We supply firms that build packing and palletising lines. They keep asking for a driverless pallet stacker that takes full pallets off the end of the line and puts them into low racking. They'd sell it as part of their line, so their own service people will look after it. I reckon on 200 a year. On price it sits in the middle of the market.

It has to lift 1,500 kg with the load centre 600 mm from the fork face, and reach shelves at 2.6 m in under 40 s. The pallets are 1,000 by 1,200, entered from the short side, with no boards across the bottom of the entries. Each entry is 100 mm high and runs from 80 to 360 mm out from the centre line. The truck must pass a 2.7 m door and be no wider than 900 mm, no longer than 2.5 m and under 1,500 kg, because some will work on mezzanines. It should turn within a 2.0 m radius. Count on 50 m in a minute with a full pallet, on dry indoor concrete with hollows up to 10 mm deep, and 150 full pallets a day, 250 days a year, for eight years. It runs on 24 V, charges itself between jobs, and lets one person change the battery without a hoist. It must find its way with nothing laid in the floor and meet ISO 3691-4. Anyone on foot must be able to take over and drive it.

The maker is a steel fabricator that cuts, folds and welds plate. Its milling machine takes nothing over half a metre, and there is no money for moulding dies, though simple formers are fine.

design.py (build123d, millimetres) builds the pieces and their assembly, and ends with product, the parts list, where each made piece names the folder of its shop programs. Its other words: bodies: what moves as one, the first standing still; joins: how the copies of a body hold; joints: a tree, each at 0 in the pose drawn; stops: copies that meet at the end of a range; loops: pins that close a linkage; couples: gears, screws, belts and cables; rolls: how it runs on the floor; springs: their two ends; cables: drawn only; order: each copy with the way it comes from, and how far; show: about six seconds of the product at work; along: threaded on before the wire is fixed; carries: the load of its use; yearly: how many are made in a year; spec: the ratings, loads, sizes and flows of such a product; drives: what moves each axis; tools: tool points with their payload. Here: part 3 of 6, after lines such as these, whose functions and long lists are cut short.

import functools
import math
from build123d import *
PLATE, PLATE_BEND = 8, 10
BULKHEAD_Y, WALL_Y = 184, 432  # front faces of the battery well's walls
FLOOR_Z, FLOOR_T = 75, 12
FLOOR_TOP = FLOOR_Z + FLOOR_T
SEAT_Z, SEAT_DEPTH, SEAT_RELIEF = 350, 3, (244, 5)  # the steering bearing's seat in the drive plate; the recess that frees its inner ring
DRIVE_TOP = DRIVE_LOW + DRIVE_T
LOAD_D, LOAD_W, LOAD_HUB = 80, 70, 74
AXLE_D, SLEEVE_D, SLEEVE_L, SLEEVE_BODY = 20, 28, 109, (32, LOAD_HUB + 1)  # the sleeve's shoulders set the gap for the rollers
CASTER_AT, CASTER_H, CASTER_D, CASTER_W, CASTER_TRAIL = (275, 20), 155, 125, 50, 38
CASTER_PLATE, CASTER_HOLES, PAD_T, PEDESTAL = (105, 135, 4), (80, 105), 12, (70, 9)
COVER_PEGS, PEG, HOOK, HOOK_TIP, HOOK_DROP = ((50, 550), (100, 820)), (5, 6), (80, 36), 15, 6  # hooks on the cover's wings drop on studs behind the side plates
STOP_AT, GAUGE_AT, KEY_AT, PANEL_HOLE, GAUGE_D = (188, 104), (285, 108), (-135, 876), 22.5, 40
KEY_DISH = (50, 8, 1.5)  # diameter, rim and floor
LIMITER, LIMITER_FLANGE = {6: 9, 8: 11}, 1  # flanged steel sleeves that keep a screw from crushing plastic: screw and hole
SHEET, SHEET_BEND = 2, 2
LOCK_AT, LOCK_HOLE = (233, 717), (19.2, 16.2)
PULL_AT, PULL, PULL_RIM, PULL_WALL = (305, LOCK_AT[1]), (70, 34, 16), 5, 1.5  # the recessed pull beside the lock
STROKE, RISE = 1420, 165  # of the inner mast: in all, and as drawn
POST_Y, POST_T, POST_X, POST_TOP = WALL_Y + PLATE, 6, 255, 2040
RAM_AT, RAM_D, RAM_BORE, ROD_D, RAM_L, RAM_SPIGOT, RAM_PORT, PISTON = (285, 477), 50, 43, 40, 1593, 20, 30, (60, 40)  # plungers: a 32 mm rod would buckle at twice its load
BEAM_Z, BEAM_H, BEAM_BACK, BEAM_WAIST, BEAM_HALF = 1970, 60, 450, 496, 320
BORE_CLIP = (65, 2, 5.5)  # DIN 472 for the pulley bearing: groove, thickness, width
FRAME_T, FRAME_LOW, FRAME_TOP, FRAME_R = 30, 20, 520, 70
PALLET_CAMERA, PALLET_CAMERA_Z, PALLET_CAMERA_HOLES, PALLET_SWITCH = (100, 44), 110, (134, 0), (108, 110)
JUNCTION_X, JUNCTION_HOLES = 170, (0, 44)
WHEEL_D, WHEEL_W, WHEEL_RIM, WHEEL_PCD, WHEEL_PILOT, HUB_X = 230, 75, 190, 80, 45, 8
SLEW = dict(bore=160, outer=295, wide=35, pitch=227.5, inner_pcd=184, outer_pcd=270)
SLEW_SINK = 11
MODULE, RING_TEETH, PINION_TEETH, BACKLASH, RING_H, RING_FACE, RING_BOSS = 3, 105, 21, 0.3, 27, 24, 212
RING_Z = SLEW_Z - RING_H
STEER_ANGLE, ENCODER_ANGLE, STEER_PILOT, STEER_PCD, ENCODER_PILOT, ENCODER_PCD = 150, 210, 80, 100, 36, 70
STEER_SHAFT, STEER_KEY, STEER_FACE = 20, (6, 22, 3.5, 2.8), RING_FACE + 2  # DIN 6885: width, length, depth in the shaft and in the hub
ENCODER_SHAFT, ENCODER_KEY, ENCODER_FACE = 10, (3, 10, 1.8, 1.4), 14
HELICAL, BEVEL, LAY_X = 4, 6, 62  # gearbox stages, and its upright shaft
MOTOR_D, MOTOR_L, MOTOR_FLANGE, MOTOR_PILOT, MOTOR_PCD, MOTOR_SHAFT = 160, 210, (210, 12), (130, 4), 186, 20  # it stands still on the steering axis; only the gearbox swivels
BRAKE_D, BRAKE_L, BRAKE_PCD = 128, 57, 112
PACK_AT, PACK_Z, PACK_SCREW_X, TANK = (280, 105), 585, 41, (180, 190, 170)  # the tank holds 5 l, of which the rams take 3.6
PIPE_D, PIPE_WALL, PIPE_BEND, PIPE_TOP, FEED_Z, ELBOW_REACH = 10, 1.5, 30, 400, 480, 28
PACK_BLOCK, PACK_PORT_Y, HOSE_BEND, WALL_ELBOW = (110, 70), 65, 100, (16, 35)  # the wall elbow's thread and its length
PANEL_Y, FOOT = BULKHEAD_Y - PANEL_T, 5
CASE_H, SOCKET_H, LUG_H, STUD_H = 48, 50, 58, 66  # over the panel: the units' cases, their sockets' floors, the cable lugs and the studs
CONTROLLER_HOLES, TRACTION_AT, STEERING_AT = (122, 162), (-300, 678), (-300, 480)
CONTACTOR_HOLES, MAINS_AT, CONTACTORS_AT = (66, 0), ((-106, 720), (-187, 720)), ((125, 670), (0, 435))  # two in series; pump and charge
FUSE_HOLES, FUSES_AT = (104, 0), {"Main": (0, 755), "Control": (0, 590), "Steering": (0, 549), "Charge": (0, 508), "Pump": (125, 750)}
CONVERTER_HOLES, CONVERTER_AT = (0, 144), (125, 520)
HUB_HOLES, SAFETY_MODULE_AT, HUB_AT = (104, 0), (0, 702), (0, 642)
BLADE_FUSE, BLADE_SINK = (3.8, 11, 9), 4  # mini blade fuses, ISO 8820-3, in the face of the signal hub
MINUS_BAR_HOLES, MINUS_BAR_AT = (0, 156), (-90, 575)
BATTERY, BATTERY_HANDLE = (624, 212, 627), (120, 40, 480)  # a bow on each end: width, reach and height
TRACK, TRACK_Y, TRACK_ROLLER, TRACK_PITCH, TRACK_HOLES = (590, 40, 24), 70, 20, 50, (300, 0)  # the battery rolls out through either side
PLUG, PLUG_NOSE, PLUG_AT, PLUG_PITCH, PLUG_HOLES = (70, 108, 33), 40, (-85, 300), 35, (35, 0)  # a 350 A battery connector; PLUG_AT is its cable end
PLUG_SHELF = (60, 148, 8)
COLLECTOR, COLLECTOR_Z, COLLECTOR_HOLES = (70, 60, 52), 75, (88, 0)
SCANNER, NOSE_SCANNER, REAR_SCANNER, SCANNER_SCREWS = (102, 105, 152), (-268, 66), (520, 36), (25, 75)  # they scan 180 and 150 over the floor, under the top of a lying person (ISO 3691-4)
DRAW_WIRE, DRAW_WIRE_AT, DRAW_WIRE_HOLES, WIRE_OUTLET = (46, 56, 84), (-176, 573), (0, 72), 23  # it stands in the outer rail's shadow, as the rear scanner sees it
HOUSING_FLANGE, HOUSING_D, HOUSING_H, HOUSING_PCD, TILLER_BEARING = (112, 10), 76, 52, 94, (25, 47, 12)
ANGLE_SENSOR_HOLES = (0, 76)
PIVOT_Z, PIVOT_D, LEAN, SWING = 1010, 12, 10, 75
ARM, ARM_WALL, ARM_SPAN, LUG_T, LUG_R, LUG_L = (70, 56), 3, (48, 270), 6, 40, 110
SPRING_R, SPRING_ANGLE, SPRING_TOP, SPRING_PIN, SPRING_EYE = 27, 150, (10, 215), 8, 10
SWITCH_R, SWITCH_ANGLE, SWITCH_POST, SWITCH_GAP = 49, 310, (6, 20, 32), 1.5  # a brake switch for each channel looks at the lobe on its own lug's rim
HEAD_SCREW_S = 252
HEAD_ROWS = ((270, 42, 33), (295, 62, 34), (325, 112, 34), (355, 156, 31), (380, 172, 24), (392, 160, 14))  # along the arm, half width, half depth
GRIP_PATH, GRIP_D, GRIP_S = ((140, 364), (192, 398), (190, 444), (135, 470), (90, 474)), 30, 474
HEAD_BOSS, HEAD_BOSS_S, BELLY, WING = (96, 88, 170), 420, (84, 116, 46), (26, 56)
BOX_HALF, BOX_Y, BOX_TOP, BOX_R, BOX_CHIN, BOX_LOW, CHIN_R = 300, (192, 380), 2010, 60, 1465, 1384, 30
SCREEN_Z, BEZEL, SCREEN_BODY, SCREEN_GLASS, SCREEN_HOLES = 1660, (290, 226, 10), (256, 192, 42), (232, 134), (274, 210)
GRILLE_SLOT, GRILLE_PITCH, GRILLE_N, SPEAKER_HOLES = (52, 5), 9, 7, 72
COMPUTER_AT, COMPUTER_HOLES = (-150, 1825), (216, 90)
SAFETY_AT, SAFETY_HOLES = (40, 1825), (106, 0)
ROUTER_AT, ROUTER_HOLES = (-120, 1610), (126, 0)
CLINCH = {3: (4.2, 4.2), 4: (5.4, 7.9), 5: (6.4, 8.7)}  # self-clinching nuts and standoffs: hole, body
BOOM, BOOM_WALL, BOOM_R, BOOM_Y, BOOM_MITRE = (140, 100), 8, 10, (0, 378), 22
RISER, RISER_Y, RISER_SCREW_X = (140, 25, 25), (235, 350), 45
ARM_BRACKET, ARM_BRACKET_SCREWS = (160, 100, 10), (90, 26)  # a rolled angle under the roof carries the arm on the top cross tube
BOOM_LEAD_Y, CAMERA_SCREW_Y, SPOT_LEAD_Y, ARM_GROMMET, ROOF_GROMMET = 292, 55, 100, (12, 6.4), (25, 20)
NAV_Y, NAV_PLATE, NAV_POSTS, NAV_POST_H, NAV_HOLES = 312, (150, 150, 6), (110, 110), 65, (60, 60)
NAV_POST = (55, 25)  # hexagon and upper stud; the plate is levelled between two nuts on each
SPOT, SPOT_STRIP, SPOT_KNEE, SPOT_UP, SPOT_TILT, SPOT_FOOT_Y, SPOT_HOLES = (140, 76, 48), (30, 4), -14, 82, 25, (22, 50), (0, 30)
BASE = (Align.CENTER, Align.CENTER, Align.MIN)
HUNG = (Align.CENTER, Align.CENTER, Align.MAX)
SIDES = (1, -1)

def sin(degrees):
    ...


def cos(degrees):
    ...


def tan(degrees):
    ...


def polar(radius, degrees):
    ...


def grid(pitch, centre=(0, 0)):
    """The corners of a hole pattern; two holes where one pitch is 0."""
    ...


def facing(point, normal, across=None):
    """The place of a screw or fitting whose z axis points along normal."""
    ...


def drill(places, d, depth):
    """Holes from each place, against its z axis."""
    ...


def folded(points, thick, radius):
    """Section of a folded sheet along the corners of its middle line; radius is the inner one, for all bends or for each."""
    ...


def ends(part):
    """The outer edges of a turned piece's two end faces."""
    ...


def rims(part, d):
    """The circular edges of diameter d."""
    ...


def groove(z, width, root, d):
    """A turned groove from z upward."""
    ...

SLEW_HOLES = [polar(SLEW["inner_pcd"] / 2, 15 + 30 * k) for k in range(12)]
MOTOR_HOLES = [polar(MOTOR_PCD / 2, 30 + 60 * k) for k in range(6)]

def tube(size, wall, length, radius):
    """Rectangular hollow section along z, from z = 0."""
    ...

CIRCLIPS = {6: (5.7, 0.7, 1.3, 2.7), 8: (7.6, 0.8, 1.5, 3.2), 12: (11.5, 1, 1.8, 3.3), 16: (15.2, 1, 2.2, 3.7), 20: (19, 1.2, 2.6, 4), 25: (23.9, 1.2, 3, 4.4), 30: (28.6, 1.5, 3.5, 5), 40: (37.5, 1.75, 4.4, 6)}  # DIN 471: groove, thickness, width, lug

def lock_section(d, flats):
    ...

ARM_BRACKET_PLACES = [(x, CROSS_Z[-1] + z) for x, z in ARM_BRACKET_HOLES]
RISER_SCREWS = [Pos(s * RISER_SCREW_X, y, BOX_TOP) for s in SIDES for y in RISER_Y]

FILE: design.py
# Sensor arm


def make_boom():
    """Along y, about its own axis; its front is mitred so that the camera looks down."""
    top, low = BOOM[1] / 2, BOOM_WALL - BOOM[1] / 2
    with BuildPart() as boom:
        with Locations(facing((0, BOOM_Y[1], 0), (0, -1, 0), (1, 0, 0))):
            add(tube(BOOM, BOOM_WALL, BOOM_Y[1] - BOOM_Y[0] + BOOM[1], BOOM_R))
        split(bisect_by=Plane((0, BOOM_Y[0], 0), z_dir=(0, cos(BOOM_MITRE), sin(BOOM_MITRE))), keep=Keep.TOP)
        drill([Pos(s * RISER_SCREW_X, y, low) for s in SIDES for y in RISER_Y] + [Pos(x, y, top) for x, y in grid(NAV_POSTS, (0, NAV_Y))] + [Pos(0, y, top) for y in SPOT_FOOT_Y], 6, BOOM_WALL)  # M6
        drill([Pos(0, BOOM_LEAD_Y, low)], ROOF_GROMMET[0], BOOM_WALL)
        drill([Pos(0, y, top) for y in (SPOT_LEAD_Y, BOOM_LEAD_Y)], ARM_GROMMET[0], BOOM_WALL)
        drill([facing((BOOM[0], CAMERA_SCREW_Y, 0), (1, 0, 0))], 5.5, 2 * BOOM[0])
    return boom.part


def make_arm_bracket():
    """The origin is the middle of its heel, in the corner between the box's roof and back."""
    reach, drop, t = ARM_BRACKET
    y, z = BOX_Y[1] - SHEET, BOX_TOP - SHEET
    with BuildPart() as bracket:
        with BuildSketch(Plane.YZ):
            Rectangle(reach, t, align=(Align.MAX, Align.MAX))
            Rectangle(t, drop, align=(Align.MAX, Align.MAX))
        extrude(amount=RISER[0] / 2, both=True)
        drill([Pos(0, -y, -BOX_TOP) * p for p in RISER_SCREWS], 6.6, t)
        drill([Pos(0, BOOM_LEAD_Y - y, 0)], ROOF_GROMMET[0] + 5, t)
        drill([facing((x, 0, height - z), (0, 1, 0)) for x, height in ARM_BRACKET_PLACES], 9, t)
    return bracket.part


def make_riser():
    with BuildPart() as riser:
        Box(*RISER, align=BASE)
        with Locations(grid((2 * RISER_SCREW_X, 0))):
            Hole(6.6 / 2)
    return riser.part


def make_scanner_plate():
    with BuildPart() as plate:
        with BuildSketch():
            RectangleRounded(*NAV_PLATE[:2], 12)
            with Locations(grid(NAV_POSTS) + grid(NAV_HOLES)):
                Circle(6.6 / 2, mode=Mode.SUBTRACT)
            Circle(30 / 2, mode=Mode.SUBTRACT)
        extrude(amount=NAV_PLATE[2])
    return plate.part


SPOT_BACK = facing((0, SPOT_KNEE - SPOT_UP * sin(SPOT_TILT), SPOT_UP * cos(SPOT_TILT)), (0, -cos(SPOT_TILT), -sin(SPOT_TILT)), (1, 0, 0))


def make_spot_bracket():
    """Its foot lies on z = 0; the lamp's back lies on the leaning leg."""
    wide, t = SPOT_STRIP
    knee = SPOT_KNEE + t / 2 * tan(45 - SPOT_TILT / 2)
    leg = SPOT_UP + SPOT_HOLES[1]
    with BuildPart() as bracket:
        with BuildSketch(Plane.YZ):
            add(folded([(SPOT_FOOT_Y[1] + 14, t / 2), (knee, t / 2), (knee - leg * sin(SPOT_TILT), t / 2 + leg * cos(SPOT_TILT))], t, t))
        extrude(amount=wide / 2, both=True)
        drill([Pos(0, y, t) for y in SPOT_FOOT_Y], 6.6, t)
        drill([SPOT_BACK * Pos(x, y, 1) for x, y in grid(SPOT_HOLES)], 5.5, t + 2)
    return bracket.part


# Standard parts


@functools.cache
def make_cap_screw(d, length):
    """ISO 4762."""
    head, key = {3: (5.5, 2.5), 4: (7, 3), 5: (8.5, 4), 6: (10, 5), 8: (13, 6), 10: (16, 8), 12: (18, 10)}[d]
    with BuildPart() as screw:
        Cylinder(head / 2, d, align=BASE)
        Cylinder(d / 2, length, align=HUNG)
        chamfer(ends(screw.part), min(0.1 * d, 0.6))
        with BuildSketch(Plane.XY.offset(d)):
            RegularPolygon(key / 2, 6, major_radius=False)
        extrude(amount=-0.55 * d, mode=Mode.SUBTRACT)
    return screw.part


@functools.cache
def make_button_screw(d, length):
    """ISO 7380."""
    head, key = {4: (7.6, 2.5), 5: (9.5, 3), 6: (10.5, 4), 8: (14, 5)}[d]
    with BuildPart() as screw:
        with BuildSketch(Plane.XZ):
            with BuildLine():
                Polyline((0.36 * d, 0.55 * d), (0, 0.55 * d), (0, -length), (0.4 * d, -length), (d / 2, 0.1 * d - length), (d / 2, 0), (head / 2, 0), (head / 2, 0.08 * d))
                RadiusArc((0.36 * d, 0.55 * d), (head / 2, 0.08 * d), 0.7 * head)
            make_face()
        revolve(axis=Axis.Z)
        with BuildSketch(Plane.XY.offset(0.55 * d)):
            RegularPolygon(key / 2, 6, major_radius=False)
        extrude(amount=-0.35 * d, mode=Mode.SUBTRACT)
    return screw.part


def hexagon(flats, low, high, plane=Plane.XY):
    with BuildPart() as prism:
        with BuildSketch(plane.offset(low)):
            RegularPolygon(flats / 2, 6, major_radius=False)
        extrude(amount=high - low)
    return prism.part


@functools.cache
def make_nut(d, flats, high):
    with BuildPart() as nut:
        Cylinder(0.58 * flats, high, align=BASE)
        chamfer(nut.edges().filter_by(GeomType.CIRCLE), min(0.08 * flats, 0.3 * high))
        add(hexagon(flats, 0, high), mode=Mode.INTERSECT)
        Hole(d / 2)
    return nut.part


def make_roll_pin(d, length):
    """ISO 8752, as driven in."""
    with BuildPart() as pin:
        Cylinder(d / 2, length, align=BASE)
        chamfer(ends(pin.part), 0.5)
        Hole(0.3 * d)
        Box(0.6, d, length, align=(Align.CENTER, Align.MIN, Align.MIN), mode=Mode.SUBTRACT)
    return pin.part


def make_lock_nut(d, flats, high, collar):
    """ISO 7040."""
    with BuildPart() as nut:
        add([make_nut(d, flats, high), ring(0.94 * flats, d, high - 1, high + collar)])
        fillet(nut.faces().sort_by(Axis.Z)[-1].outer_wire().edges(), collar / 3)
    return nut.part


def make_gland():
    """M16 x 1.5, shut on an 8 mm loom."""
    with BuildPart() as gland:
        add([ring(16, 0, -8, 6), hexagon(19, 0, 3.5), ring(21, 0, 5.5, 25)])
        fillet(gland.edges().group_by(Axis.Z)[-1], 4)
        Hole(8.2 / 2)
    return gland.part


SPLIT_PIN_OPENED_D = 3.6  # diameter over both legs
SPLIT_PIN_OPENED_L = 25  # length from the eye's foot to the end of the short leg
SPLIT_PIN_OPENED_C = 7.1  # width of the eye
SPLIT_PIN_OPENED_B = 8  # height of the eye
SPLIT_PIN_OPENED_A = 4  # the long leg beyond the short one
SPLIT_PIN_OPENED_PIN = 16  # diameter of the pin or bolt that it goes through
SPLIT_PIN_OPENED_OPEN = 60  # angle by which each leg is bent


def make_split_pin_opened_pin():
    gap = 0.01 * SPLIT_PIN_OPENED_D  # half the play between the legs
    r = (SPLIT_PIN_OPENED_C - SPLIT_PIN_OPENED_D) / 2 + gap  # inside of the eye
    h = SPLIT_PIN_OPENED_B - SPLIT_PIN_OPENED_C / 2  # its centre
    r_foot = (h * h + gap * gap - r * r) / (2 * (r - gap))
    x, z = (r_foot + gap) * r / (r_foot + r), r_foot * h / (r_foot + r)
    with BuildPart() as pin:
        for side, length in ((1, SPLIT_PIN_OPENED_L + SPLIT_PIN_OPENED_A), (-1, SPLIT_PIN_OPENED_L)):
            with BuildSketch() as section:  # half-round wire, the flat inside
                Circle(SPLIT_PIN_OPENED_D / 2)
                with Locations((side * (gap - SPLIT_PIN_OPENED_D), 0)):
                    Rectangle(2 * SPLIT_PIN_OPENED_D, 2 * SPLIT_PIN_OPENED_D, mode=Mode.SUBTRACT)
            bend, turn = SPLIT_PIN_OPENED_D, math.radians(SPLIT_PIN_OPENED_OPEN)
            x_bent, z_bent = side * (gap + bend - bend * math.cos(turn)), -SPLIT_PIN_OPENED_PIN - bend * math.sin(turn)
            tail = length - SPLIT_PIN_OPENED_PIN - bend * turn
            with BuildLine(Plane.XZ) as leg:
                Line((side * gap, 0), (side * gap, -SPLIT_PIN_OPENED_PIN))
                TangentArc((side * gap, -SPLIT_PIN_OPENED_PIN), (x_bent, z_bent), tangent=(0, -1))
                Line((x_bent, z_bent), (x_bent + side * tail * math.sin(turn), z_bent - tail * math.cos(turn)))
            sweep(section.sketch, path=leg.line)
        with BuildLine(Plane.XZ) as eye_line:
            foot = TangentArc((-gap, 0), (-x, z), tangent=(0, 1))
            eye = TangentArc((-x, z), (x, z), tangent=foot % 1)
            TangentArc((x, z), (gap, 0), tangent=eye % 1)
        sweep(section.sketch, path=eye_line.line)
    return pin.part


def make_weld_stud():
    """ISO 13918 PT, standing on z = 0."""
    with BuildPart() as stud:
        add([ring(PEG[0], 0, 0, PEG[1]), ring(PEG[0] + 1.5, 0, 0, 0.8)])
    return stud.part


def make_eye_bolt():
    with BuildPart() as bolt:
        add([ring(5, 0, -9, 0), ring(11, 0, 0, 3)])
        with Locations(facing((0, 0, 10), (1, 0, 0))):
            Torus(6.5, 2)
    return bolt.part


def ring(d, bore, low, high):
    with BuildPart() as piece:
        with Locations((0, 0, low)):
            Cylinder(d / 2, high - low, align=BASE)
        if bore:
            Hole(bore / 2)
    return piece.part


@functools.cache
def make_circlip(d):
    """DIN 471, sprung into its groove."""
    root, thick, wide, lug = CIRCLIPS[d]
    with BuildPart() as clip:
        with BuildSketch():
            with Locations((0, 0.2 * wide)):
                Circle(root / 2 + 0.8 * wide)
            with Locations((0, -0.3 * root)):
                Rectangle(2.6 * lug, root, align=(Align.CENTER, Align.MAX))
            Circle(root / 2 + lug, mode=Mode.INTERSECT)
            Circle(root / 2, mode=Mode.SUBTRACT)
            Rectangle(0.7 * lug, root, align=(Align.CENTER, Align.MAX), mode=Mode.SUBTRACT)
            with Locations(grid((1.65 * lug, 0), (0, -math.sqrt((root / 2 + lug / 2) ** 2 - (0.82 * lug) ** 2)))):
                Circle(0.2 * lug, mode=Mode.SUBTRACT)
        extrude(amount=thick)
    return clip.part


def make_bore_clip():
    """DIN 472, sprung into its groove."""
    root, thick, wide = BORE_CLIP
    with BuildPart() as clip:
        with BuildSketch():
            Circle(root / 2)
            with Locations((0, -0.2 * wide)):
                Circle(root / 2 - 0.8 * wide, mode=Mode.SUBTRACT)
            with Locations(grid((3 * wide, 0), (0, wide - root / 2))):
                Circle(0.7 * wide)
                Circle(0.2 * wide, mode=Mode.SUBTRACT)
            Rectangle(1.8 * wide, root, align=(Align.CENTER, Align.MAX), mode=Mode.SUBTRACT)
        extrude(amount=thick)
    return clip.part


def make_dog_screw(d, length, dog, dog_length):
    """ISO 4028."""
    with BuildPart() as screw:
        Cylinder(d / 2, length - dog_length, align=HUNG)
        chamfer(ends(screw.part), 0.1 * d)
        Cylinder(dog / 2, length, align=HUNG)
        add(hexagon(d / 2, -0.6 * d, 0), mode=Mode.SUBTRACT)
    return screw.part


def make_dowel(d, length):
    """ISO 2338."""
    with BuildPart() as pin:
        Cylinder(d / 2, length, align=BASE)
        chamfer(ends(pin.part), 0.1 * d)
    return pin.part


def make_limiter(d, length):
    """Its flange lies on z = 0."""
    with BuildPart() as limiter:
        add([ring(LIMITER[d] - 0.6, d + 0.6, -length, 0), ring(2 * d + 2, d + 0.6, 0, LIMITER_FLANGE)])
    return limiter.part


def make_standoff(d, flats, high, stud):
    """Hexagon spacer on z = 0, its stud below, tapped above."""
    with BuildPart() as post:
        add(hexagon(flats, 0, high))
        Cylinder(d / 2, stud, align=HUNG)
        drill([Pos(0, 0, high)], d, 2.5 * d)
    return post.part


def make_levelling_post():
    """Hexagon spacer on z = 0 with a stud at each end."""
    with BuildPart() as post:
        add([hexagon(10, 0, NAV_POST[0]), ring(6, 0, -10, sum(NAV_POST))])
    return post.part


def make_clinch_nut(d):
    with BuildPart() as nut:
        add([ring(CLINCH[d][0], d, -0.9, 0), ring(CLINCH[d][1], d, 0, 2)])
    return nut.part


def make_grommet(hole, bore, wall=SHEET):
    """About the middle of the sheet; its tapered lip snaps through toward +z."""
    r, t = hole / 2, wall / 2
    with BuildPart() as grommet:
        with BuildSketch(Plane.XZ):
            Polygon((bore / 2, -t - 3), (r + 3, -t - 3), (r + 3, -t), (r, -t), (r, t), (r + 0.8, t), (r - 1, t + 4), (bore / 2, t + 4), align=None)
        revolve(axis=Axis.Z)
    return grommet.part


def make_inner_ring(bore, race, wide):
    """Of a ball bearing, about its middle; the balls are drawn as a ridge."""
    with BuildPart() as inner:
        Cylinder(race / 2, wide)
        Cylinder(race / 2 + 2, wide / 2)
        Hole(bore / 2)
    return inner.part


def make_outer_ring(race, d, wide, edge=0.5):
    with BuildPart() as outer:
        Cylinder(d / 2, wide)
        chamfer(ends(outer.part), edge)
        Hole(race / 2 + 0.05)
        Cylinder(race / 2 + 2.05, wide / 2 + 0.1, mode=Mode.SUBTRACT)
    return outer.part


def make_bush():
    with BuildPart() as bush:
        Cylinder(PIVOT_D / 2 + 4, 1, align=BASE)
        Cylinder(PIVOT_D / 2 + 1.02, LUG_T, align=HUNG)
        Hole(PIVOT_D / 2 + 0.02)
    return bush.part


def make_key(shaft, key, face):
    """DIN 6885 A, lying along z in the middle of a pinion's seat."""
    wide, long, deep, _ = key
    with BuildPart() as piece:
        with BuildSketch(Plane.YZ.offset(shaft / 2 - deep)):
            with Locations((0, face / 2)):
                SlotOverall(long, wide, rotation=90)
        extrude(amount=wide)
    return piece.part


# Wheels


def make_tyre(d, rim, wide):
    with BuildPart() as tyre:
        Cylinder(d / 2, wide)
        fillet(ends(tyre.part), (d - rim) / 5)
        Hole(rim / 2)
    return tyre.part


def make_wheel_centre():
    """About its axle, z; the web's inner face lies on the hub."""
    with BuildPart() as centre:
        add(ring(WHEEL_RIM, WHEEL_RIM - 20, -WHEEL_W / 2, WHEEL_W / 2))
        add(ring(WHEEL_RIM - 10, WHEEL_PILOT, HUB_X - 14, HUB_X))
        with PolarLocations(WHEEL_PCD / 2, 5):
            Hole(11 / 2)
    return centre.part


def make_load_hub():
    """With the outer rings of two 6204 bearings."""
    with BuildPart() as hub:
        add(ring(LOAD_D - 20, 30.1, -LOAD_W / 2, LOAD_W / 2))
        with Locations([(0, 0, s * (LOAD_W / 2 - 7)) for s in SIDES]):
            Cylinder(40.1 / 2, 8.1, mode=Mode.SUBTRACT)
    return hub.part


def make_load_bearings():
    """Inner rings, balls and the spacer between them."""
    with BuildPart() as bearings:
        Cylinder(30 / 2, LOAD_HUB)
        with Locations([(0, 0, s * (LOAD_W / 2 - 7)) for s in SIDES]):
            Cylinder(40 / 2, 8)
        Hole(AXLE_D / 2)
    return bearings.part


CASTER_AXLE = facing((0, CASTER_TRAIL, CASTER_D / 2 - CASTER_H), (1, 0, 0))


def make_caster_plate():
    with BuildPart() as plate:
        with BuildSketch():
            RectangleRounded(*CASTER_PLATE[:2], 8)
            with Locations(grid(CASTER_HOLES)):
                Circle(9 / 2, mode=Mode.SUBTRACT)
        extrude(amount=-CASTER_PLATE[2])
        add([ring(56, 0, -8.4, -CASTER_PLATE[2]), ring(12, 0, -18, -8), ring(18, 0, -20, -17.2)])  # upper race, king pin and its head
    return plate.part


def make_caster_fork():
    x = CASTER_W / 2 + 5
    with BuildPart() as fork:
        with BuildSketch(Plane.XZ):
            add(folded([(-x, -CASTER_H), (-x, -15.5), (x, -15.5), (x, -CASTER_H)], 3, 4))
        extrude(amount=CASTER_D, both=True)
        with BuildSketch(Plane.YZ):
            axle = CASTER_D / 2 - CASTER_H
            Polygon((-32, -10), (-32, -25), (CASTER_TRAIL - 10, axle - 13), (CASTER_TRAIL + 13, axle - 13), (32, -10), align=None)
        extrude(amount=CASTER_D, both=True, mode=Mode.INTERSECT)
        add(ring(62, 0, -14, -8.5))  # lower race
        drill([Pos()], 12.2, 20)
        with Locations(CASTER_AXLE):
            Cylinder(10 / 2, 2 * x + 3)
            add([hexagon(16, x + 1.5, x + 5.5), hexagon(16, -x - 5.5, -x - 1.5)])
    return fork.part


def make_caster_wheel():
    with BuildPart() as wheel:
        with Locations(CASTER_AXLE):
            Cylinder(CASTER_D / 2, CASTER_W)
        fillet(wheel.edges().filter_by(GeomType.CIRCLE), 6)
        with Locations(CASTER_AXLE):
            add([ring(90, 0, 12, CASTER_W), ring(90, 0, -CASTER_W, -12)], mode=Mode.SUBTRACT)
            Cylinder(30 / 2, CASTER_W + 6.6)
            Cylinder(10.1 / 2, 2 * CASTER_W, mode=Mode.SUBTRACT)
    return wheel.part


# Drive unit


def make_slew_outer():
    p, b = SLEW["pitch"] / 2 + 0.25, SLEW["wide"]
    with BuildPart() as outer:
        with BuildSketch(Plane.XZ):
            Polygon((p, 0), (SLEW["outer"] / 2, 0), (SLEW["outer"] / 2, b), (p, b), (p, b / 2 + 10), (p + 10, b / 2), (p, b / 2 - 10), align=None)  # the V is the rollers' track
        revolve(axis=Axis.Z)
        chamfer(ends(outer.part), 1)
        with PolarLocations(SLEW["outer_pcd"] / 2, 12, 15):
            Cylinder(11 / 2, b, align=BASE, mode=Mode.SUBTRACT)
            Cylinder(17.5 / 2, SLEW_SINK, align=BASE, mode=Mode.SUBTRACT)
    return outer.part


def make_slew_inner():
    p, b = SLEW["pitch"] / 2, SLEW["wide"]
    with BuildPart() as inner:
        with BuildSketch(Plane.XZ):
            Polygon((SLEW["bore"] / 2, 0), (p, 0), (p, b / 2 - 10), (p + 10, b / 2), (p, b / 2 + 10), (p, b), (SLEW["bore"] / 2, b), align=None)  # the rollers are drawn as a ridge
        revolve(axis=Axis.Z)
        drill([Pos(*at, b) for at in SLEW_HOLES], 11, b)
        drill([Pos(*at, b) for at in SLEW_HOLES], 17.5, SLEW_SINK)
    return inner.part


AXLE = facing((0, 0, WHEEL_D / 2), (1, 0, 0), (0, 0, 1))
CASE_LOW = WHEEL_D + 6


def make_gear_case():
    """The origin lies on the floor under the steering axis."""
    with BuildPart() as case:
        with BuildSketch(Plane.YZ.offset(WHEEL_W / 2 + 5)):
            with Locations((0, WHEEL_D / 2)):
                Circle(90)
                Rectangle(140, WHEEL_D / 2 + 10, align=(Align.CENTER, Align.MIN))
        extrude(amount=62)
        with Locations(AXLE):
            add([ring(80, 0, HUB_X + 19, 50), ring(150, 0, 100, 112), ring(70, 0, 100, 122)])  # seal boss and side cover
        add([ring(250, 0, CASE_LOW, RING_Z), ring(SLEW["bore"] - 0.1, 0, RING_Z, SEAT_Z - 1)])
        add([ring(32.1, 0, CASE_LOW + 8, SEAT_Z), ring(44.1, 0, RING_Z - 0.1, RING_Z + 12.1)], mode=Mode.SUBTRACT)
        with Locations((LAY_X, 0)):
            add([ring(104, 0, CASE_LOW + 10.5, CASE_LOW + 28), ring(34.1, 0, 185, CASE_LOW + 12)], mode=Mode.SUBTRACT)
        with Locations(AXLE):
            add([ring(156, 0, 48, 92.1), ring(40.1, 0, 0, 115)], mode=Mode.SUBTRACT)
        drill([Pos(*at, RING_Z) for at in SLEW_HOLES], 10, 17)  # M10
    return case.part


def make_wheel_shaft():
    """With the hub and the crown wheel, along z."""
    with BuildPart() as shaft:
        add([ring(WHEEL_PILOT - 0.05, 0, HUB_X - 13, HUB_X), ring(110, 0, HUB_X, HUB_X + 18), ring(40, 0, HUB_X, 114), ring(150, 0, LAY_X + 12.5, 92), ring(52, 0, 48.1, 52)])
        drill([Pos(*polar(WHEEL_PCD / 2, 72 * k), HUB_X + 18) for k in range(5)], 10, 18)  # M10
    return shaft.part

def make_lay_shaft():
    """Helical wheel above, bevel pinion below."""
    with BuildPart() as shaft:
        add([ring(99, 0, CASE_LOW + 10.6, CASE_LOW + 27), ring(34, 0, 194, CASE_LOW + 11), ring(24, 0, 164, 194)])
    return shaft.part


def keyed(low, high, play=0):
    """The traction motor's shaft with its key."""
    with BuildPart() as shaft:
        add(ring(MOTOR_SHAFT + play, 0, low, high))
        with Locations((0, 0, low)):
            Box(MOTOR_SHAFT / 2 + 2.5 + play, 6 + play, high - low, align=(Align.MIN, Align.CENTER, Align.MIN))
    return shaft.part


def make_input_pinion():
    with BuildPart() as pinion:
        add([ring(24, 0, CASE_LOW + 8.1, CASE_LOW + 30), ring(32, 0, CASE_LOW + 30, SEAT_Z - 4), ring(44, 0, RING_Z, RING_Z + 12)])  # teeth, shank and bearing
        add(keyed(SEAT_Z - 45, SEAT_Z, 0.02), mode=Mode.SUBTRACT)  # a crowned spline, which bears the pilots' play, drawn as a key
    return pinion.part


MOTOR_TOP = MOTOR_FLANGE[1] + MOTOR_L
BRAKE_HOLES = [polar(BRAKE_PCD / 2, a) for a in (90, 210, 330)]
MOTOR_BOX, MOTOR_BOX_AT = (52, 56, 70), (-MOTOR_D / 2 - 18, 0, MOTOR_TOP - 20)


def make_motor_stator():
    """Its flange lies on z = 0."""
    with BuildPart() as stator:
        add([ring(MOTOR_FLANGE[0], 0, 0, MOTOR_FLANGE[1]), ring(MOTOR_D, 0, 0, MOTOR_TOP), ring(MOTOR_PILOT[0], 0, -MOTOR_PILOT[1], 0)])
        chamfer(ends(stator.part), 0.8)
        for k in range(7):
            groove(50 + 20 * k, 10, MOTOR_D - 10, MOTOR_D + 1)  # cooling ribs
        with Locations(MOTOR_BOX_AT):
            Box(*MOTOR_BOX, align=HUNG)  # terminal box
        add([ring(89, 0, 44.9, 180.1), ring(MOTOR_SHAFT + 0.1, 0, -MOTOR_PILOT[1], MOTOR_TOP)], mode=Mode.SUBTRACT)
        drill([Pos(*at, MOTOR_FLANGE[1]) for at in MOTOR_HOLES], 9, MOTOR_FLANGE[1])
        drill([Pos(*at, MOTOR_TOP) for at in BRAKE_HOLES], 6, 16)  # M6
    return stator.part


def make_motor_rotor():
    with BuildPart() as rotor:
        add([keyed(-54, -18), ring(MOTOR_SHAFT, 0, -18, MOTOR_TOP + 6), ring(88, 0, 45, 180), keyed(MOTOR_TOP + 6, MOTOR_TOP + 32)])
    return rotor.part


def make_brake_body():
    with BuildPart() as body:
        add([ring(BRAKE_D, 35, 0, 9), ring(BRAKE_D, 35, 18.2, BRAKE_L)])  # flange; armature and coil
        with Locations(BRAKE_HOLES):
            Cylinder(10 / 2, 20, align=BASE)
            Cylinder(6.4 / 2, BRAKE_L, align=BASE, mode=Mode.SUBTRACT)
    return body.part


def make_brake_disc():
    with BuildPart() as disc:
        add([ring(100, 0, 9.3, 17.9), ring(34, 0, 9.3, 29)])
        add(keyed(0, 30, 0.02), mode=Mode.SUBTRACT)
    return disc.part


PINION_Z = RING_Z - 1


def make_steering_motor():
    """Its flange lies on z = 0, its bearing nose hangs through the drive plate."""
    with BuildPart() as motor:
        with BuildSketch():
            RectangleRounded(90, 90, 10)
        extrude(amount=10)
        add([ring(STEER_PILOT, 0, -12, 95), ring(50, 0, -42, 0), ring(76, 0, 95, 215), ring(48, 0, 215, 245)])
        chamfer(rims(motor.part, STEER_PILOT).sort_by(Axis.Z)[0], 1)
        drill([Pos(*polar(STEER_PCD / 2, a), 10) for a in (45, 135, 225, 315)], 6.6, 10)
        add([ring(26.1, 0, -42, 0), ring(36.1, 0, -20.1, -9.9)], mode=Mode.SUBTRACT)
    return motor.part


def make_steering_shaft():
    """z = 0 is the pinion's underside."""
    seat, top = STEER_FACE, DRIVE_TOP - PINION_Z
    with BuildPart() as shaft:
        add([ring(STEER_SHAFT, 0, 0.5, seat), ring(26, 0, seat, top - 1), ring(36, 0, top - 20, top - 10)])
        add(make_key(STEER_SHAFT, STEER_KEY, seat), mode=Mode.SUBTRACT)
        drill([facing((0, 0, 0), (0, 0, -1))], 6, 18)  # M6
    return shaft.part


ENCODER_PINION_Z = RING_Z + (RING_FACE - ENCODER_FACE) / 2


def make_encoder_body():
    with BuildPart() as body:
        with BuildSketch():
            SlotOverall(ENCODER_PCD + 16, 30, rotation=90)
        extrude(amount=6)
        add([ring(52, 0, 0, 52), ring(ENCODER_PILOT, 0, -46, 0)])
        chamfer(ends(body.part), 1)
        drill([Pos(x, y, 6) for x, y in grid((0, ENCODER_PCD))], 6.6, 6)
        add([ring(14.1, 0, -46, 0), ring(22.1, 0, -20.1, -9.9)], mode=Mode.SUBTRACT)
    return body.part


def make_encoder_shaft():
    """z = 0 is the pinion's underside."""
    seat, top = ENCODER_FACE, DRIVE_TOP - ENCODER_PINION_Z
    with BuildPart() as shaft:
        add([ring(ENCODER_SHAFT, 0, 0.5, seat), ring(14, 0, seat, top - 1), ring(22, 0, top - 20, top - 10)])
        chamfer(ends(shaft.part), 0.4)
        add(make_key(ENCODER_SHAFT, ENCODER_KEY, seat), mode=Mode.SUBTRACT)
        drill([facing((0, 0, 0), (0, 0, -1))], 4, 11)  # M4
    return shaft.part


# Hydraulics

ROD_L, ROD_STUD = BEAM_Z - FLOOR_TOP - PISTON[0], 27


def make_ram_barrel():
    """Stands on z = 0, its port toward -x."""
    gland = PISTON[0] + PISTON[1] + STROKE
    with BuildPart() as barrel:
        add([ring(RAM_SPIGOT, 0, 1 - FLOOR_T, 0), ring(RAM_D, 0, 0, gland), ring(RAM_D + 6, 0, gland, RAM_L)])
        add([ring(18, 0, RAM_PORT - 8, PISTON[0]), ring(RAM_BORE, 0, PISTON[0], gland), ring(ROD_D + 0.1, 0, gland, RAM_L)], mode=Mode.SUBTRACT)
        port = facing((-RAM_D / 2, 0, RAM_PORT), (-1, 0, 0))
        drill([port], 14, 14)  # M14 x 1.5
        drill([port], 6, RAM_D / 2)
    return barrel.part


def make_ram_rod():
    """A plunger; its foot ends the stroke and lets the oil past through two slots."""
    with BuildPart() as rod:
        add(ring(RAM_BORE - 0.1, 0, 0, PISTON[1]))
        Box(RAM_BORE, 8, 3 * PISTON[1], mode=Mode.SUBTRACT)
        add([ring(ROD_D, 0, 0, ROD_L), ring(20, 0, ROD_L, ROD_L + BEAM_H + ROD_STUD)])
    return rod.part


def make_pipe_union():
    """ISO 8434-1 L10 with an M14 x 1.5 stud."""
    with BuildPart() as union:
        add([ring(14, 0, -12, 12), hexagon(19, 0, 8), hexagon(19, 11, 26)])
        Hole(6 / 2)
        drill([Pos(0, 0, 26)], PIPE_D, 12)
    return union.part


def make_pipe_elbow():
    """ISO 8434-1 L10; the origin lies where its two bores meet, the stud points to +x."""
    reach = ELBOW_REACH
    with BuildPart() as elbow:
        Box(17, 17, 17)
        add([ring(14, 0, 0, 20), hexagon(19, 19, 34), hexagon(19, reach - 8, reach, Plane.YZ)])
        with Locations(facing((0, 0, 0), (1, 0, 0))):
            add(ring(14, 0, 0, reach + 12))
        drill([Pos(0, 0, 34)], PIPE_D, 12)
        drill([Pos(0, 0, 34)], 6, 37)
        drill([facing((reach + 12, 0, 0), (1, 0, 0))], 6, reach + 12)
    return elbow.part


WALL_REACH = RAM_AT[1] - POST_Y


def make_wall_elbow():
    """ISO 8434-1 L10 bulkhead elbow; the origin lies where its two bores meet, the long stud points to +x."""
    d, long = WALL_ELBOW
    with BuildPart() as elbow:
        Box(17, 17, 17)
        add([ring(14, 0, 0, 20), hexagon(19, 19, 34), hexagon(22, WALL_REACH - 8, WALL_REACH, Plane.YZ)])
        with Locations(facing((0, 0, 0), (1, 0, 0))):
            add(ring(d, 0, 0, WALL_REACH + long))
        drill([Pos(0, 0, 34)], PIPE_D, 12)
        drill([Pos(0, 0, 34)], 6, 37)
        drill([facing((WALL_REACH + long, 0, 0), (1, 0, 0))], 6, WALL_REACH + long)
    return elbow.part


def make_gallery_plug():
    with BuildPart() as plug:
        Cylinder(10 / 2, 8, align=HUNG)
        add(hexagon(5, -4, 0), mode=Mode.SUBTRACT)
    return plug.part


PACK_BACK = BULKHEAD_Y - PACK_AT[1]
PACK_PORT = facing((-PACK_BLOCK[0] / 2, PACK_PORT_Y - PACK_AT[1], 0), (-1, 0, 0))


def make_power_pack():
    """Motor above, valve block with the pump about the origin, tank below."""
    with BuildPart() as pack:
        with Locations((0, PACK_BACK - 5, -35)):
            Box(*TANK, align=(Align.CENTER, Align.MAX, Align.MAX))
        fillet(pack.edges(), 12)
        with Locations((TANK[0] / 2 - 34, PACK_BACK - TANK[1] + 30)):
            add(ring(36, 0, -35, -19))  # filler and breather
        with Locations((0, PACK_BACK, 0)):
            Box(PACK_BLOCK[0], PACK_BACK + 55, PACK_BLOCK[1], align=(Align.CENTER, Align.MAX, Align.CENTER))
        add([ring(114, 0, 35, 195), ring(100, 0, 195, 210)])
        with Locations(grid((50, 0))):
            add(ring(10, 0, 210, 222))  # terminals
        with Locations(facing((20, -55, 5), (0, -1, 0))):
            add(ring(36, 0, 0, 55))  # lowering valve's coil
        drill([PACK_PORT], 14, 14)  # M14 x 1.5
        drill([facing((s * PACK_SCREW_X, PACK_BACK, 0), (0, 1, 0)) for s in SIDES], 10, 22)  # M10
    return pack.part


# Electrics


def cased(size, holes, hole, foot):
    """A case standing on z = 0 with a foot plate that carries its screw holes."""
    with BuildPart() as unit:
        with BuildSketch():
            RectangleRounded(*size[:2], 4)
        extrude(amount=size[2])
        with BuildSketch():
            RectangleRounded(max(holes[0] + 2.5 * hole, size[0] - 2), max(holes[1] + 2.5 * hole, size[1] - 2), 3)
            with Locations(grid(holes)):
                Circle(hole / 2, mode=Mode.SUBTRACT)
        extrude(amount=foot)
    return unit.part


def with_terminals(case, spots, d, high):
    with BuildPart() as unit:
        add(case)
        with Locations([(x, y, case.bounding_box().max.Z) for x, y in spots]):
            Cylinder(d / 2, high, align=BASE)
    return unit.part


def wired(size, holes, studs=(), sockets=()):
    """A unit for the panel, with studs for cable lugs and a keyed socket for each plug."""
    with BuildPart() as socket:
        add(ring(14, 0, CASE_H, LUG_H - 2))
        add(ring(10, 0, SOCKET_H, LUG_H), mode=Mode.SUBTRACT)
        with Locations((0, 5, SOCKET_H)):
            Box(2, 1.6, 5, align=BASE)  # key
    with BuildPart() as unit:
        add(cased((*size, CASE_H), holes, 5.5, FOOT))
        for spots, feature in ((studs, ring(14, 0, CASE_H, STUD_H)), (sockets, socket.part)):
            for spot in spots:
                with Locations(spot):
                    add(feature)
    return unit.part


def rows(count, pitch, *heights):
    return [((k - (count - 1) / 2) * pitch, v) for v in heights for k in range(count)]


CONTROLLER_STUDS, CONTROLLER_SOCKETS = ((36, 65), (36, -43), (-36, 60), (-36, 20), (-36, -20)), rows(5, 20, -72)  # plus, minus, three phases
CONTACTOR_STUDS, CONTACTOR_SOCKETS = rows(2, 32, 30), rows(1, 0, -5)
FUSE_STUDS, CONVERTER_STUDS, CONVERTER_SOCKETS = rows(2, 60, 0), rows(2, 40, 0), rows(2, 40, 45)
MODULE_SOCKETS, HUB_SOCKETS, MINUS_STUDS = rows(6, 15.5, 18, 0, -18), rows(4, 22, 19, 1), rows(1, 0, *range(60, -61, -24))
HUB_FUSES = [Pos(u, v, CASE_H - BLADE_SINK) for u, v in rows(6, 14, -19)]


def make_controller():
    return wired((106, 180), CONTROLLER_HOLES, CONTROLLER_STUDS, CONTROLLER_SOCKETS)


def make_contactor():
    return wired((52, 100), CONTACTOR_HOLES, CONTACTOR_STUDS, CONTACTOR_SOCKETS)


def make_fuse_holder():
    return wired((86, 36), FUSE_HOLES, FUSE_STUDS)


def make_converter():
    return wired((100, 128), CONVERTER_HOLES, CONVERTER_STUDS, CONVERTER_SOCKETS)


def make_safety_module():
    return wired((94, 56), HUB_HOLES, sockets=MODULE_SOCKETS)


def make_signal_hub():
    with BuildPart() as hub:
        add(wired((90, 58), HUB_HOLES, sockets=HUB_SOCKETS))
        with Locations(HUB_FUSES):
            Box(*BLADE_FUSE, align=BASE, mode=Mode.SUBTRACT)
    return hub.part


def make_blade_fuse():
    """Its body stands on z = 0; the blades lie inside the holder."""
    with BuildPart() as fuse:
        Box(*BLADE_FUSE, align=BASE)
        chamfer(fuse.edges().group_by(Axis.Z)[-1], 0.5)
    return fuse.part


def make_minus_bar():
    return wired((28, 140), MINUS_BAR_HOLES, MINUS_STUDS)


def make_roller_track():
    """A channel on z = 0 with a row of rollers, which are drawn at rest."""
    long, wide, high = TRACK
    with BuildPart() as track:
        Box(long, wide, high - 3, align=BASE)
        with Locations((0, 0, 3)):
            Box(long, wide - 6, high, align=BASE, mode=Mode.SUBTRACT)
        with Locations([facing((x, 0, high - TRACK_ROLLER / 2), (0, 1, 0)) for x, _ in rows(long // TRACK_PITCH + 1, TRACK_PITCH, 0)]):
            Cylinder(TRACK_ROLLER / 2, wide - 8)
            Cylinder(6 / 2, wide)
        drill([Pos(x, y, 3) for x, y in grid(TRACK_HOLES)], 6.6, 3)
    return track.part


BATTERY_POLES = ((280, -50), (280, 50))  # plus, minus


def make_battery():
    """Twelve sealed cells in a steel tray."""
    cells = [((k - 2.5) * 101, s * 50) for s in SIDES for k in range(6)]
    with BuildPart() as battery:
        Box(*BATTERY, align=BASE)
        with Locations((0, 0, BATTERY[2])):
            Box(BATTERY[0] - 10, BATTERY[1] - 10, 24, align=HUNG, mode=Mode.SUBTRACT)
        with Locations([(x, y, BATTERY[2] - 24) for x, y in cells]):
            Cylinder(30 / 2, 20, align=BASE)  # valves
        with Locations([(x + 50, y, BATTERY[2] - 24) for x, y in cells if x < 200]):
            Box(56, 18, 14, align=BASE)  # cell links
        with Locations([(x, y, BATTERY[2] - 24) for x, y in BATTERY_POLES]):
            Cylinder(20 / 2, 42, align=BASE)
        wide, reach, high = BATTERY_HANDLE
        with BuildSketch(Plane.XY.offset(high)):
            RectangleRounded(BATTERY[0] + 2 * reach, wide, 20)
            RectangleRounded(BATTERY[0] + 2 * reach - 20, wide - 20, 10, mode=Mode.SUBTRACT)
        extrude(amount=10)
    return battery.part


def make_plug_half(fixed):
    """Half a connector, its cable end on y = 0; the plug's nose goes into the socket, whose sprung contacts hold it."""
    wide, long, high = PLUG
    with BuildPart() as half:
        Box(wide, long if fixed else long - PLUG_NOSE, high, align=(Align.CENTER, Align.MIN, Align.CENTER))
        with Locations((0, long - PLUG_NOSE, 0)):
            Box(wide - 8, PLUG_NOSE, high - 8, align=(Align.CENTER, Align.MIN, Align.CENTER), mode=Mode.SUBTRACT if fixed else Mode.ADD)
        if fixed:
            with Locations(grid(PLUG_HOLES, (0, PLUG_SHELF[0] / 2))):
                Hole(6.6 / 2)
    return half.part


def make_collector():
    """Its back lies on z = 0; two sprung brushes reach down to the contact plate of the charging place."""
    with BuildPart() as collector:
        add(cased(COLLECTOR, COLLECTOR_HOLES, 5.5, FOOT))
        with Locations([(x, -COLLECTOR[1] / 2, COLLECTOR[2] / 2) for x, _ in grid((COLLECTOR[0] / 2, 0))]):
            Box(16, 20, 36, align=(Align.CENTER, Align.MAX, Align.CENTER))
    return collector.part


def make_scanner_body():
    """Its back's lower edge lies on the x axis; it looks toward +y."""
    with BuildPart() as body:
        Box(*SCANNER[:2], 88, align=(Align.CENTER, Align.MIN, Align.MIN))
        fillet(body.edges().filter_by(Axis.Z).group_by(Axis.Y)[-1], 25)
        drill([facing((0, y, 0), (0, 0, -1)) for y in SCANNER_SCREWS], 6, 12)  # M6
    return body.part


def make_scanner_hood():
    with BuildPart() as hood:
        with Locations((0, SCANNER[1] / 2, 88)):
            Cone(36, 47, SCANNER[2] - 100, align=BASE)
        with Locations((0, SCANNER[1] / 2, SCANNER[2])):
            Cylinder(48, 12, align=HUNG)
    return hood.part


def make_draw_wire():
    return with_terminals(cased(DRAW_WIRE, DRAW_WIRE_HOLES, 5.5, FOOT), [(0, WIRE_OUTLET)], 8, 12)


def make_junction():
    return cased((44, 30, 34), JUNCTION_HOLES, 5.5, FOOT)


def make_pallet_camera():
    """Its ears lie on z = 0; it looks toward -z."""
    with BuildPart() as camera:
        with BuildSketch():
            RectangleRounded(PALLET_CAMERA_HOLES[0] + 16, 30, 4)
            with Locations(grid(PALLET_CAMERA_HOLES)):
                Circle(6.6 / 2, mode=Mode.SUBTRACT)
        extrude(amount=4)
        with BuildSketch():
            RectangleRounded(*PALLET_CAMERA, 10)
        extrude(amount=3 - FRAME_T)
        drill([facing((x, 0, 3 - FRAME_T), (0, 0, -1)) for x in (-30, 0, 30)], 18, 2)
    return camera.part


SWITCH_REACH = SWITCH_POST[0] + 2.5


def make_barrel_sensor(reach):
    """M18 x 1; its lock nut bears on z = 0, its face lies at z = reach."""
    with BuildPart() as sensor:
        add([ring(18, 0, -14, reach), hexagon(24, -4, 0)])
    return sensor.part


def make_brake_switch():
    """M8 x 1; its lock nut bears on z = 0, its face looks along z."""
    with BuildPart() as switch:
        add([ring(8, 0, -13, SWITCH_REACH), hexagon(13, -4, 0)])
    return switch.part


def make_stop_head():
    with BuildPart() as head:
        add(ring(40, 0, 20, 39))
        fillet(head.edges().group_by(Axis.Z)[-1], 9)
        add(ring(18, 0, 11, 21))
    return head.part


def make_button_body():
    """For the 22.3 to 22.7 hole of IEC 60947-5-1."""
    with BuildPart() as body:
        add(ring(29.5, 0, 0, 11))
        fillet(body.edges().group_by(Axis.Z)[-1], 1.2)
        add(ring(22, 0, -13, 0))
    return body.part


def make_key_body():
    with BuildPart() as body:
        add([make_button_body(), ring(20, 0, 11, 16)])
        with Locations((0, 0, 16)):
            Box(2.5, 10, 8, mode=Mode.SUBTRACT)
    return body.part


def make_key_dish():
    """Clamped under the key switch's head; it guards the key."""
    d, rim, floor = KEY_DISH
    with BuildPart() as dish:
        Cylinder(d / 2, rim, align=BASE)
        fillet(dish.edges().group_by(Axis.Z)[-1], 2)
        with Locations((0, 0, floor)):
            Cone(16, d / 2 - 3, rim - floor, align=BASE, mode=Mode.SUBTRACT)
        Hole(PANEL_HOLE / 2)
    return dish.part


def make_contact_block(contacts):
    """With the ring that clamps the panel at z = 0."""
    with BuildPart() as block:
        add(ring(29, 22, -14, 0))
        with Locations((0, 0, -14)):
            Box(29, 29, 6, align=HUNG)
            with GridLocations(10, 0, contacts, 1):
                Box(9.7, 38, 31, align=HUNG)
    return block.part


def make_gauge():
    with BuildPart() as gauge:
        add(ring(GAUGE_D + 12, 0, 0, 5))
        chamfer(gauge.edges().group_by(Axis.Z)[-1], 2)
        drill([Pos(0, 0, 5)], GAUGE_D, 1.5)
        add(ring(GAUGE_D - 1, 0, -38, 0))
    return gauge.part


def make_lock_barrel():
    with BuildPart() as barrel:
        add(ring(23, 0, 0, 2.5))
        chamfer(barrel.edges().group_by(Axis.Z)[-1], 1)
        with BuildSketch():
            add(lock_section(LOCK_HOLE[0] - 0.2, LOCK_HOLE[1] - 0.2))
        extrude(amount=-SHEET - PLATE)
        with Locations((0, 0, 2.5)):
            Box(8, 2, 12, mode=Mode.SUBTRACT)  # keyway
    return barrel.part


def make_door_pull():
    """Its rim lies on z = 0; a barb on each long wall snaps behind the door."""
    long, wide, deep = PULL
    with BuildPart() as pull:
        with BuildSketch():
            RectangleRounded(long + 2 * PULL_RIM, wide + 2 * PULL_RIM, 6 + PULL_RIM)
        extrude(amount=2)
        chamfer(pull.edges().group_by(Axis.Z)[-1], 1)
        with BuildSketch():
            RectangleRounded(long, wide, 6)
        extrude(amount=-deep)
        with BuildSketch(Plane.YZ):
            Polygon((-wide / 2, -SHEET - 4), (wide / 2, -SHEET - 4), (wide / 2 + 0.7, -SHEET), (-wide / 2 - 0.7, -SHEET), align=None)
        extrude(amount=8, both=True)
        with BuildSketch(Plane.XY.offset(PULL_WALL - deep)):
            RectangleRounded(long - 2 * PULL_WALL, wide - 2 * PULL_WALL, 6 - PULL_WALL)
        extrude(amount=2 * deep, mode=Mode.SUBTRACT)
    return pull.part


def make_lock_cam():
    with BuildPart() as cam:
        with BuildSketch():
            with Locations((13.5, 0)):
                SlotOverall(43, 16)
        extrude(amount=-2)
        add(hexagon(8, -6, -2))
    return cam.part


def make_screen():
    """Its bezel lies on z = 0."""
    with BuildPart() as screen:
        with BuildSketch():
            RectangleRounded(*BEZEL[:2], 8)
        extrude(amount=BEZEL[2])
        chamfer(screen.edges().group_by(Axis.Z)[-1], 2.5)
        with BuildSketch():
            RectangleRounded(*SCREEN_BODY[:2], 3)
        extrude(amount=-SCREEN_BODY[2])
        with Locations((0, 0, BEZEL[2])):
            Box(SCREEN_GLASS[0] + 3, SCREEN_GLASS[1] + 3, 3, align=HUNG, mode=Mode.SUBTRACT)
        drill([facing((x, y, 0), (0, 0, -1)) for x, y in grid(SCREEN_HOLES)], 4, 7)  # M4
    return screen.part


def make_screen_glass():
    with BuildPart() as glass:
        with Locations((0, 0, BEZEL[2] - 3)):
            Box(*SCREEN_GLASS, 2, align=BASE)
    return glass.part


def make_computer():
    with BuildPart() as computer:
        add(cased((200, 124, 60), COMPUTER_HOLES, 4.5, 3))
        with Locations((0, 0, 60)):
            with GridLocations(12, 0, 15, 1):
                Box(7, 130, 12, align=HUNG, mode=Mode.SUBTRACT)  # cooling fins
    return computer.part


def make_safety_controller():
    """Main module, input module and relay side by side."""
    with BuildPart() as unit:
        add(cased((90, 96, 104), SAFETY_HOLES, 4.5, 3))
        with Locations((0, 0, 104)):
            with GridLocations(30, 0, 2, 1):
                Box(1, 100, 30, align=HUNG, mode=Mode.SUBTRACT)
            with GridLocations(0, 84, 1, 2):
                Box(94, 14, 22, align=HUNG, mode=Mode.SUBTRACT)  # terminal steps
    return unit.part


def make_router():
    return cased((110, 80, 32), ROUTER_HOLES, 4.5, 3)


def make_speaker():
    """Its face lies on z = 0."""
    with BuildPart() as speaker:
        with BuildSketch():
            RectangleRounded(SPEAKER_HOLES + 12, SPEAKER_HOLES + 12, 6)
        extrude(amount=-36)
        with Locations((0, 0, 0)):
            Cone(12, 32, 10, align=HUNG, mode=Mode.SUBTRACT)
        drill([Pos(x, y, 0) for x, y in grid((SPEAKER_HOLES, SPEAKER_HOLES))], 4, 9)  # M4
    return speaker.part


def make_antenna():
    with BuildPart() as puck:
        add(ring(48, 0, 0, 16))
        fillet(puck.edges().group_by(Axis.Z)[-1], 7)
        add(ring(22, 0, -13, 0))
    return puck.part


def make_beacon_base():
    with BuildPart() as base:
        add([ring(58, 0, 0, 36), ring(22, 0, -13, 0)])
    return base.part


def make_beacon_lens():
    with BuildPart() as lens:
        add(ring(56, 0, 36, 130))
        fillet(lens.edges().group_by(Axis.Z)[-1], 8)
    return lens.part


def make_navigation_scanner():
    """Electronics below, the mirror's window all round above."""
    with BuildPart() as scanner:
        with BuildSketch():
            RectangleRounded(100, 100, 24)
        extrude(amount=150)
        with Locations((0, 0, 150)):
            Cone(44, 50, 56, align=BASE)
        add(ring(104, 0, 206, 222))
        fillet(scanner.edges().group_by(Axis.Z)[-1], 5)
        drill([facing((x, y, 0), (0, 0, -1)) for x, y in grid(NAV_HOLES)], 6, 12)  # M6
    return scanner.part


BOOM_MOUTH = Plane((0, BOOM_Y[0], 0), x_dir=(1, 0, 0), z_dir=(0, -cos(BOOM_MITRE), -sin(BOOM_MITRE)))


def make_obstacle_camera():
    """In the boom's coordinates: a face plate on the mitre and a body inside the tube."""
    with BuildPart() as camera:
        with BuildSketch(Plane.XZ.offset(-CAMERA_SCREW_Y - 15)):
            RectangleRounded(BOOM[0] - 2 * BOOM_WALL, BOOM[1] - 24, 6)
        extrude(amount=BOOM[1] + 20)
        split(bisect_by=BOOM_MOUTH, keep=Keep.BOTTOM)
        with BuildSketch(BOOM_MOUTH):
            RectangleRounded(BOOM[0] + 4, BOOM[1] / cos(BOOM_MITRE) + 4, 10)
        extrude(amount=8)
        with BuildSketch(BOOM_MOUTH.offset(8)):
            RectangleRounded(BOOM[0] - 24, BOOM[1] - 24, 8)
        extrude(amount=-3, mode=Mode.SUBTRACT)
        drill([Location(BOOM_MOUTH.offset(5)) * Pos(x, 0, 0) for x in (-36, 0, 36)], 22, 3)
        drill([facing((s * BOOM[0] / 2, CAMERA_SCREW_Y, 0), (s, 0, 0)) for s in SIDES], 5, BOOM_WALL + 16)  # M5
    return camera.part


def make_boom_plug():
    with BuildPart() as plug:
        with BuildSketch():
            RectangleRounded(*BOOM, BOOM_R)
        extrude(amount=3)
        with BuildSketch():
            RectangleRounded(BOOM[0] - 2 * BOOM_WALL + 0.06, BOOM[1] - 2 * BOOM_WALL + 0.06, BOOM_R - BOOM_WALL + 1)  # its soft ribs are drawn squeezed
            RectangleRounded(BOOM[0] - 2 * BOOM_WALL - 5, BOOM[1] - 2 * BOOM_WALL - 5, 2, mode=Mode.SUBTRACT)
        extrude(amount=-6)
    return plug.part


def make_spot_lamp():
    """Its back lies on z = 0."""
    with BuildPart() as lamp:
        with BuildSketch():
            SlotOverall(SPOT[0] - 30, SPOT[1] - 20)
        with BuildSketch(Plane.XY.offset(SPOT[2] - 12)):
            SlotOverall(*SPOT[:2])
        loft()
        with BuildSketch(Plane.XY.offset(SPOT[2] - 12)):
            SlotOverall(*SPOT[:2])
        extrude(amount=12)
        with BuildSketch(Plane.XY.offset(SPOT[2])):
            SlotOverall(SPOT[0] - 14, SPOT[1] - 14)
        extrude(amount=-4, mode=Mode.SUBTRACT)
        drill([facing((x, y, 0), (0, 0, -1)) for x, y in grid(SPOT_HOLES)], 5, 10)  # M5
    return lamp.part


def make_spot_lens():
    with BuildPart() as lens:
        with BuildSketch(Plane.XY.offset(SPOT[2] - 4)):
            SlotOverall(SPOT[0] - 14, SPOT[1] - 14)
        extrude(amount=2)
        with Locations([(x, 0, SPOT[2] - 2) for x, _ in grid((SPOT[0] - SPOT[1], 0))]):
            Cone(26, 14, 8, align=BASE)
    return lens.part


# Tiller


def make_angle_sensor():
    """Hangs under z = 0 round the post."""
    with BuildPart() as sensor:
        with BuildSketch():
            SlotOverall(ANGLE_SENSOR_HOLES[1] + 12, 24, rotation=90)
            with Locations(grid(ANGLE_SENSOR_HOLES)):
                Circle(4.5 / 2, mode=Mode.SUBTRACT)
        extrude(amount=-3)
        add(ring(62, 0, -18, 0))
        Hole(37 / 2)
    return sensor.part


def make_magnet_ring():
    return ring(36, TILLER_BEARING[0] + 0.08, -16, -2)


def spring_eye(way):
    with BuildPart() as eye:
        with BuildSketch(Plane.YZ):
            Circle(8)
            with Locations((0, way * 10)):
                Rectangle(12, 20)
            Circle(SPRING_PIN / 2 + 0.05, mode=Mode.SUBTRACT)
        extrude(amount=SPRING_EYE / 2, both=True)
    return eye.part


def make_spring_tube():
    """Hangs from its eye at the origin."""
    with BuildPart() as body:
        add([spring_eye(-1), ring(18, 0, -142, -20)])
        add(ring(8.1, 0, -142, -26), mode=Mode.SUBTRACT)
        add(ring(15, 0, -130, -26), mode=Mode.SUBTRACT)
    return body.part


def make_spring_rod():
    """Stands on its eye at the origin; 245 between the eyes when right out, 80 of stroke."""
    with BuildPart() as rod:
        add([spring_eye(1), ring(8, 0, 20, 115), ring(14.9, 0, 115, 139)])
    return rod.part


@functools.cache
def make_tiller_head():
    """z runs along the arm from its pivot."""
    with BuildPart() as head:
        for along, wide, deep in HEAD_ROWS:
            with BuildSketch(Plane.XY.offset(along)):
                RectangleRounded(2 * wide, 2 * deep, 0.8 * deep)
        loft()
        with BuildPart():
            with Locations((0, 0, HEAD_BOSS_S)):
                boss = Box(*HEAD_BOSS)
            fillet(boss.edges(), 22)
        for side in SIDES:
            with BuildLine(Plane.XZ) as path:
                bow = Spline(*[(side * x, along) for x, along in GRIP_PATH], tangents=((side, 0.4), (-side, 0)))
                Line(bow @ 1, (side * 20, GRIP_S))
            with BuildSketch(Plane(path.line @ 0, z_dir=path.line % 0)):
                Circle(GRIP_D / 2)
            sweep(path=path.line)
        with BuildSketch(Plane.XY.offset(ARM_SPAN[1])):
            RectangleRounded(ARM[0] - 2 * ARM_WALL, ARM[1] - 2 * ARM_WALL - 0.4, ARM_WALL + 1)
        extrude(amount=-34)
        drill([facing((s * ARM[0] / 2, 0, HEAD_SCREW_S), (s, 0, 0)) for s in SIDES], 6, 18)  # M6
    return head.part


def make_belly_button():
    """Reverses the truck when it meets the operator."""
    with BuildPart() as button:
        with Locations((0, -4, HEAD_BOSS_S + HEAD_BOSS[2] / 2 - 4)):
            Box(*BELLY)
        fillet(button.edges(), 18)
        add(make_tiller_head(), mode=Mode.SUBTRACT)
    return button.part
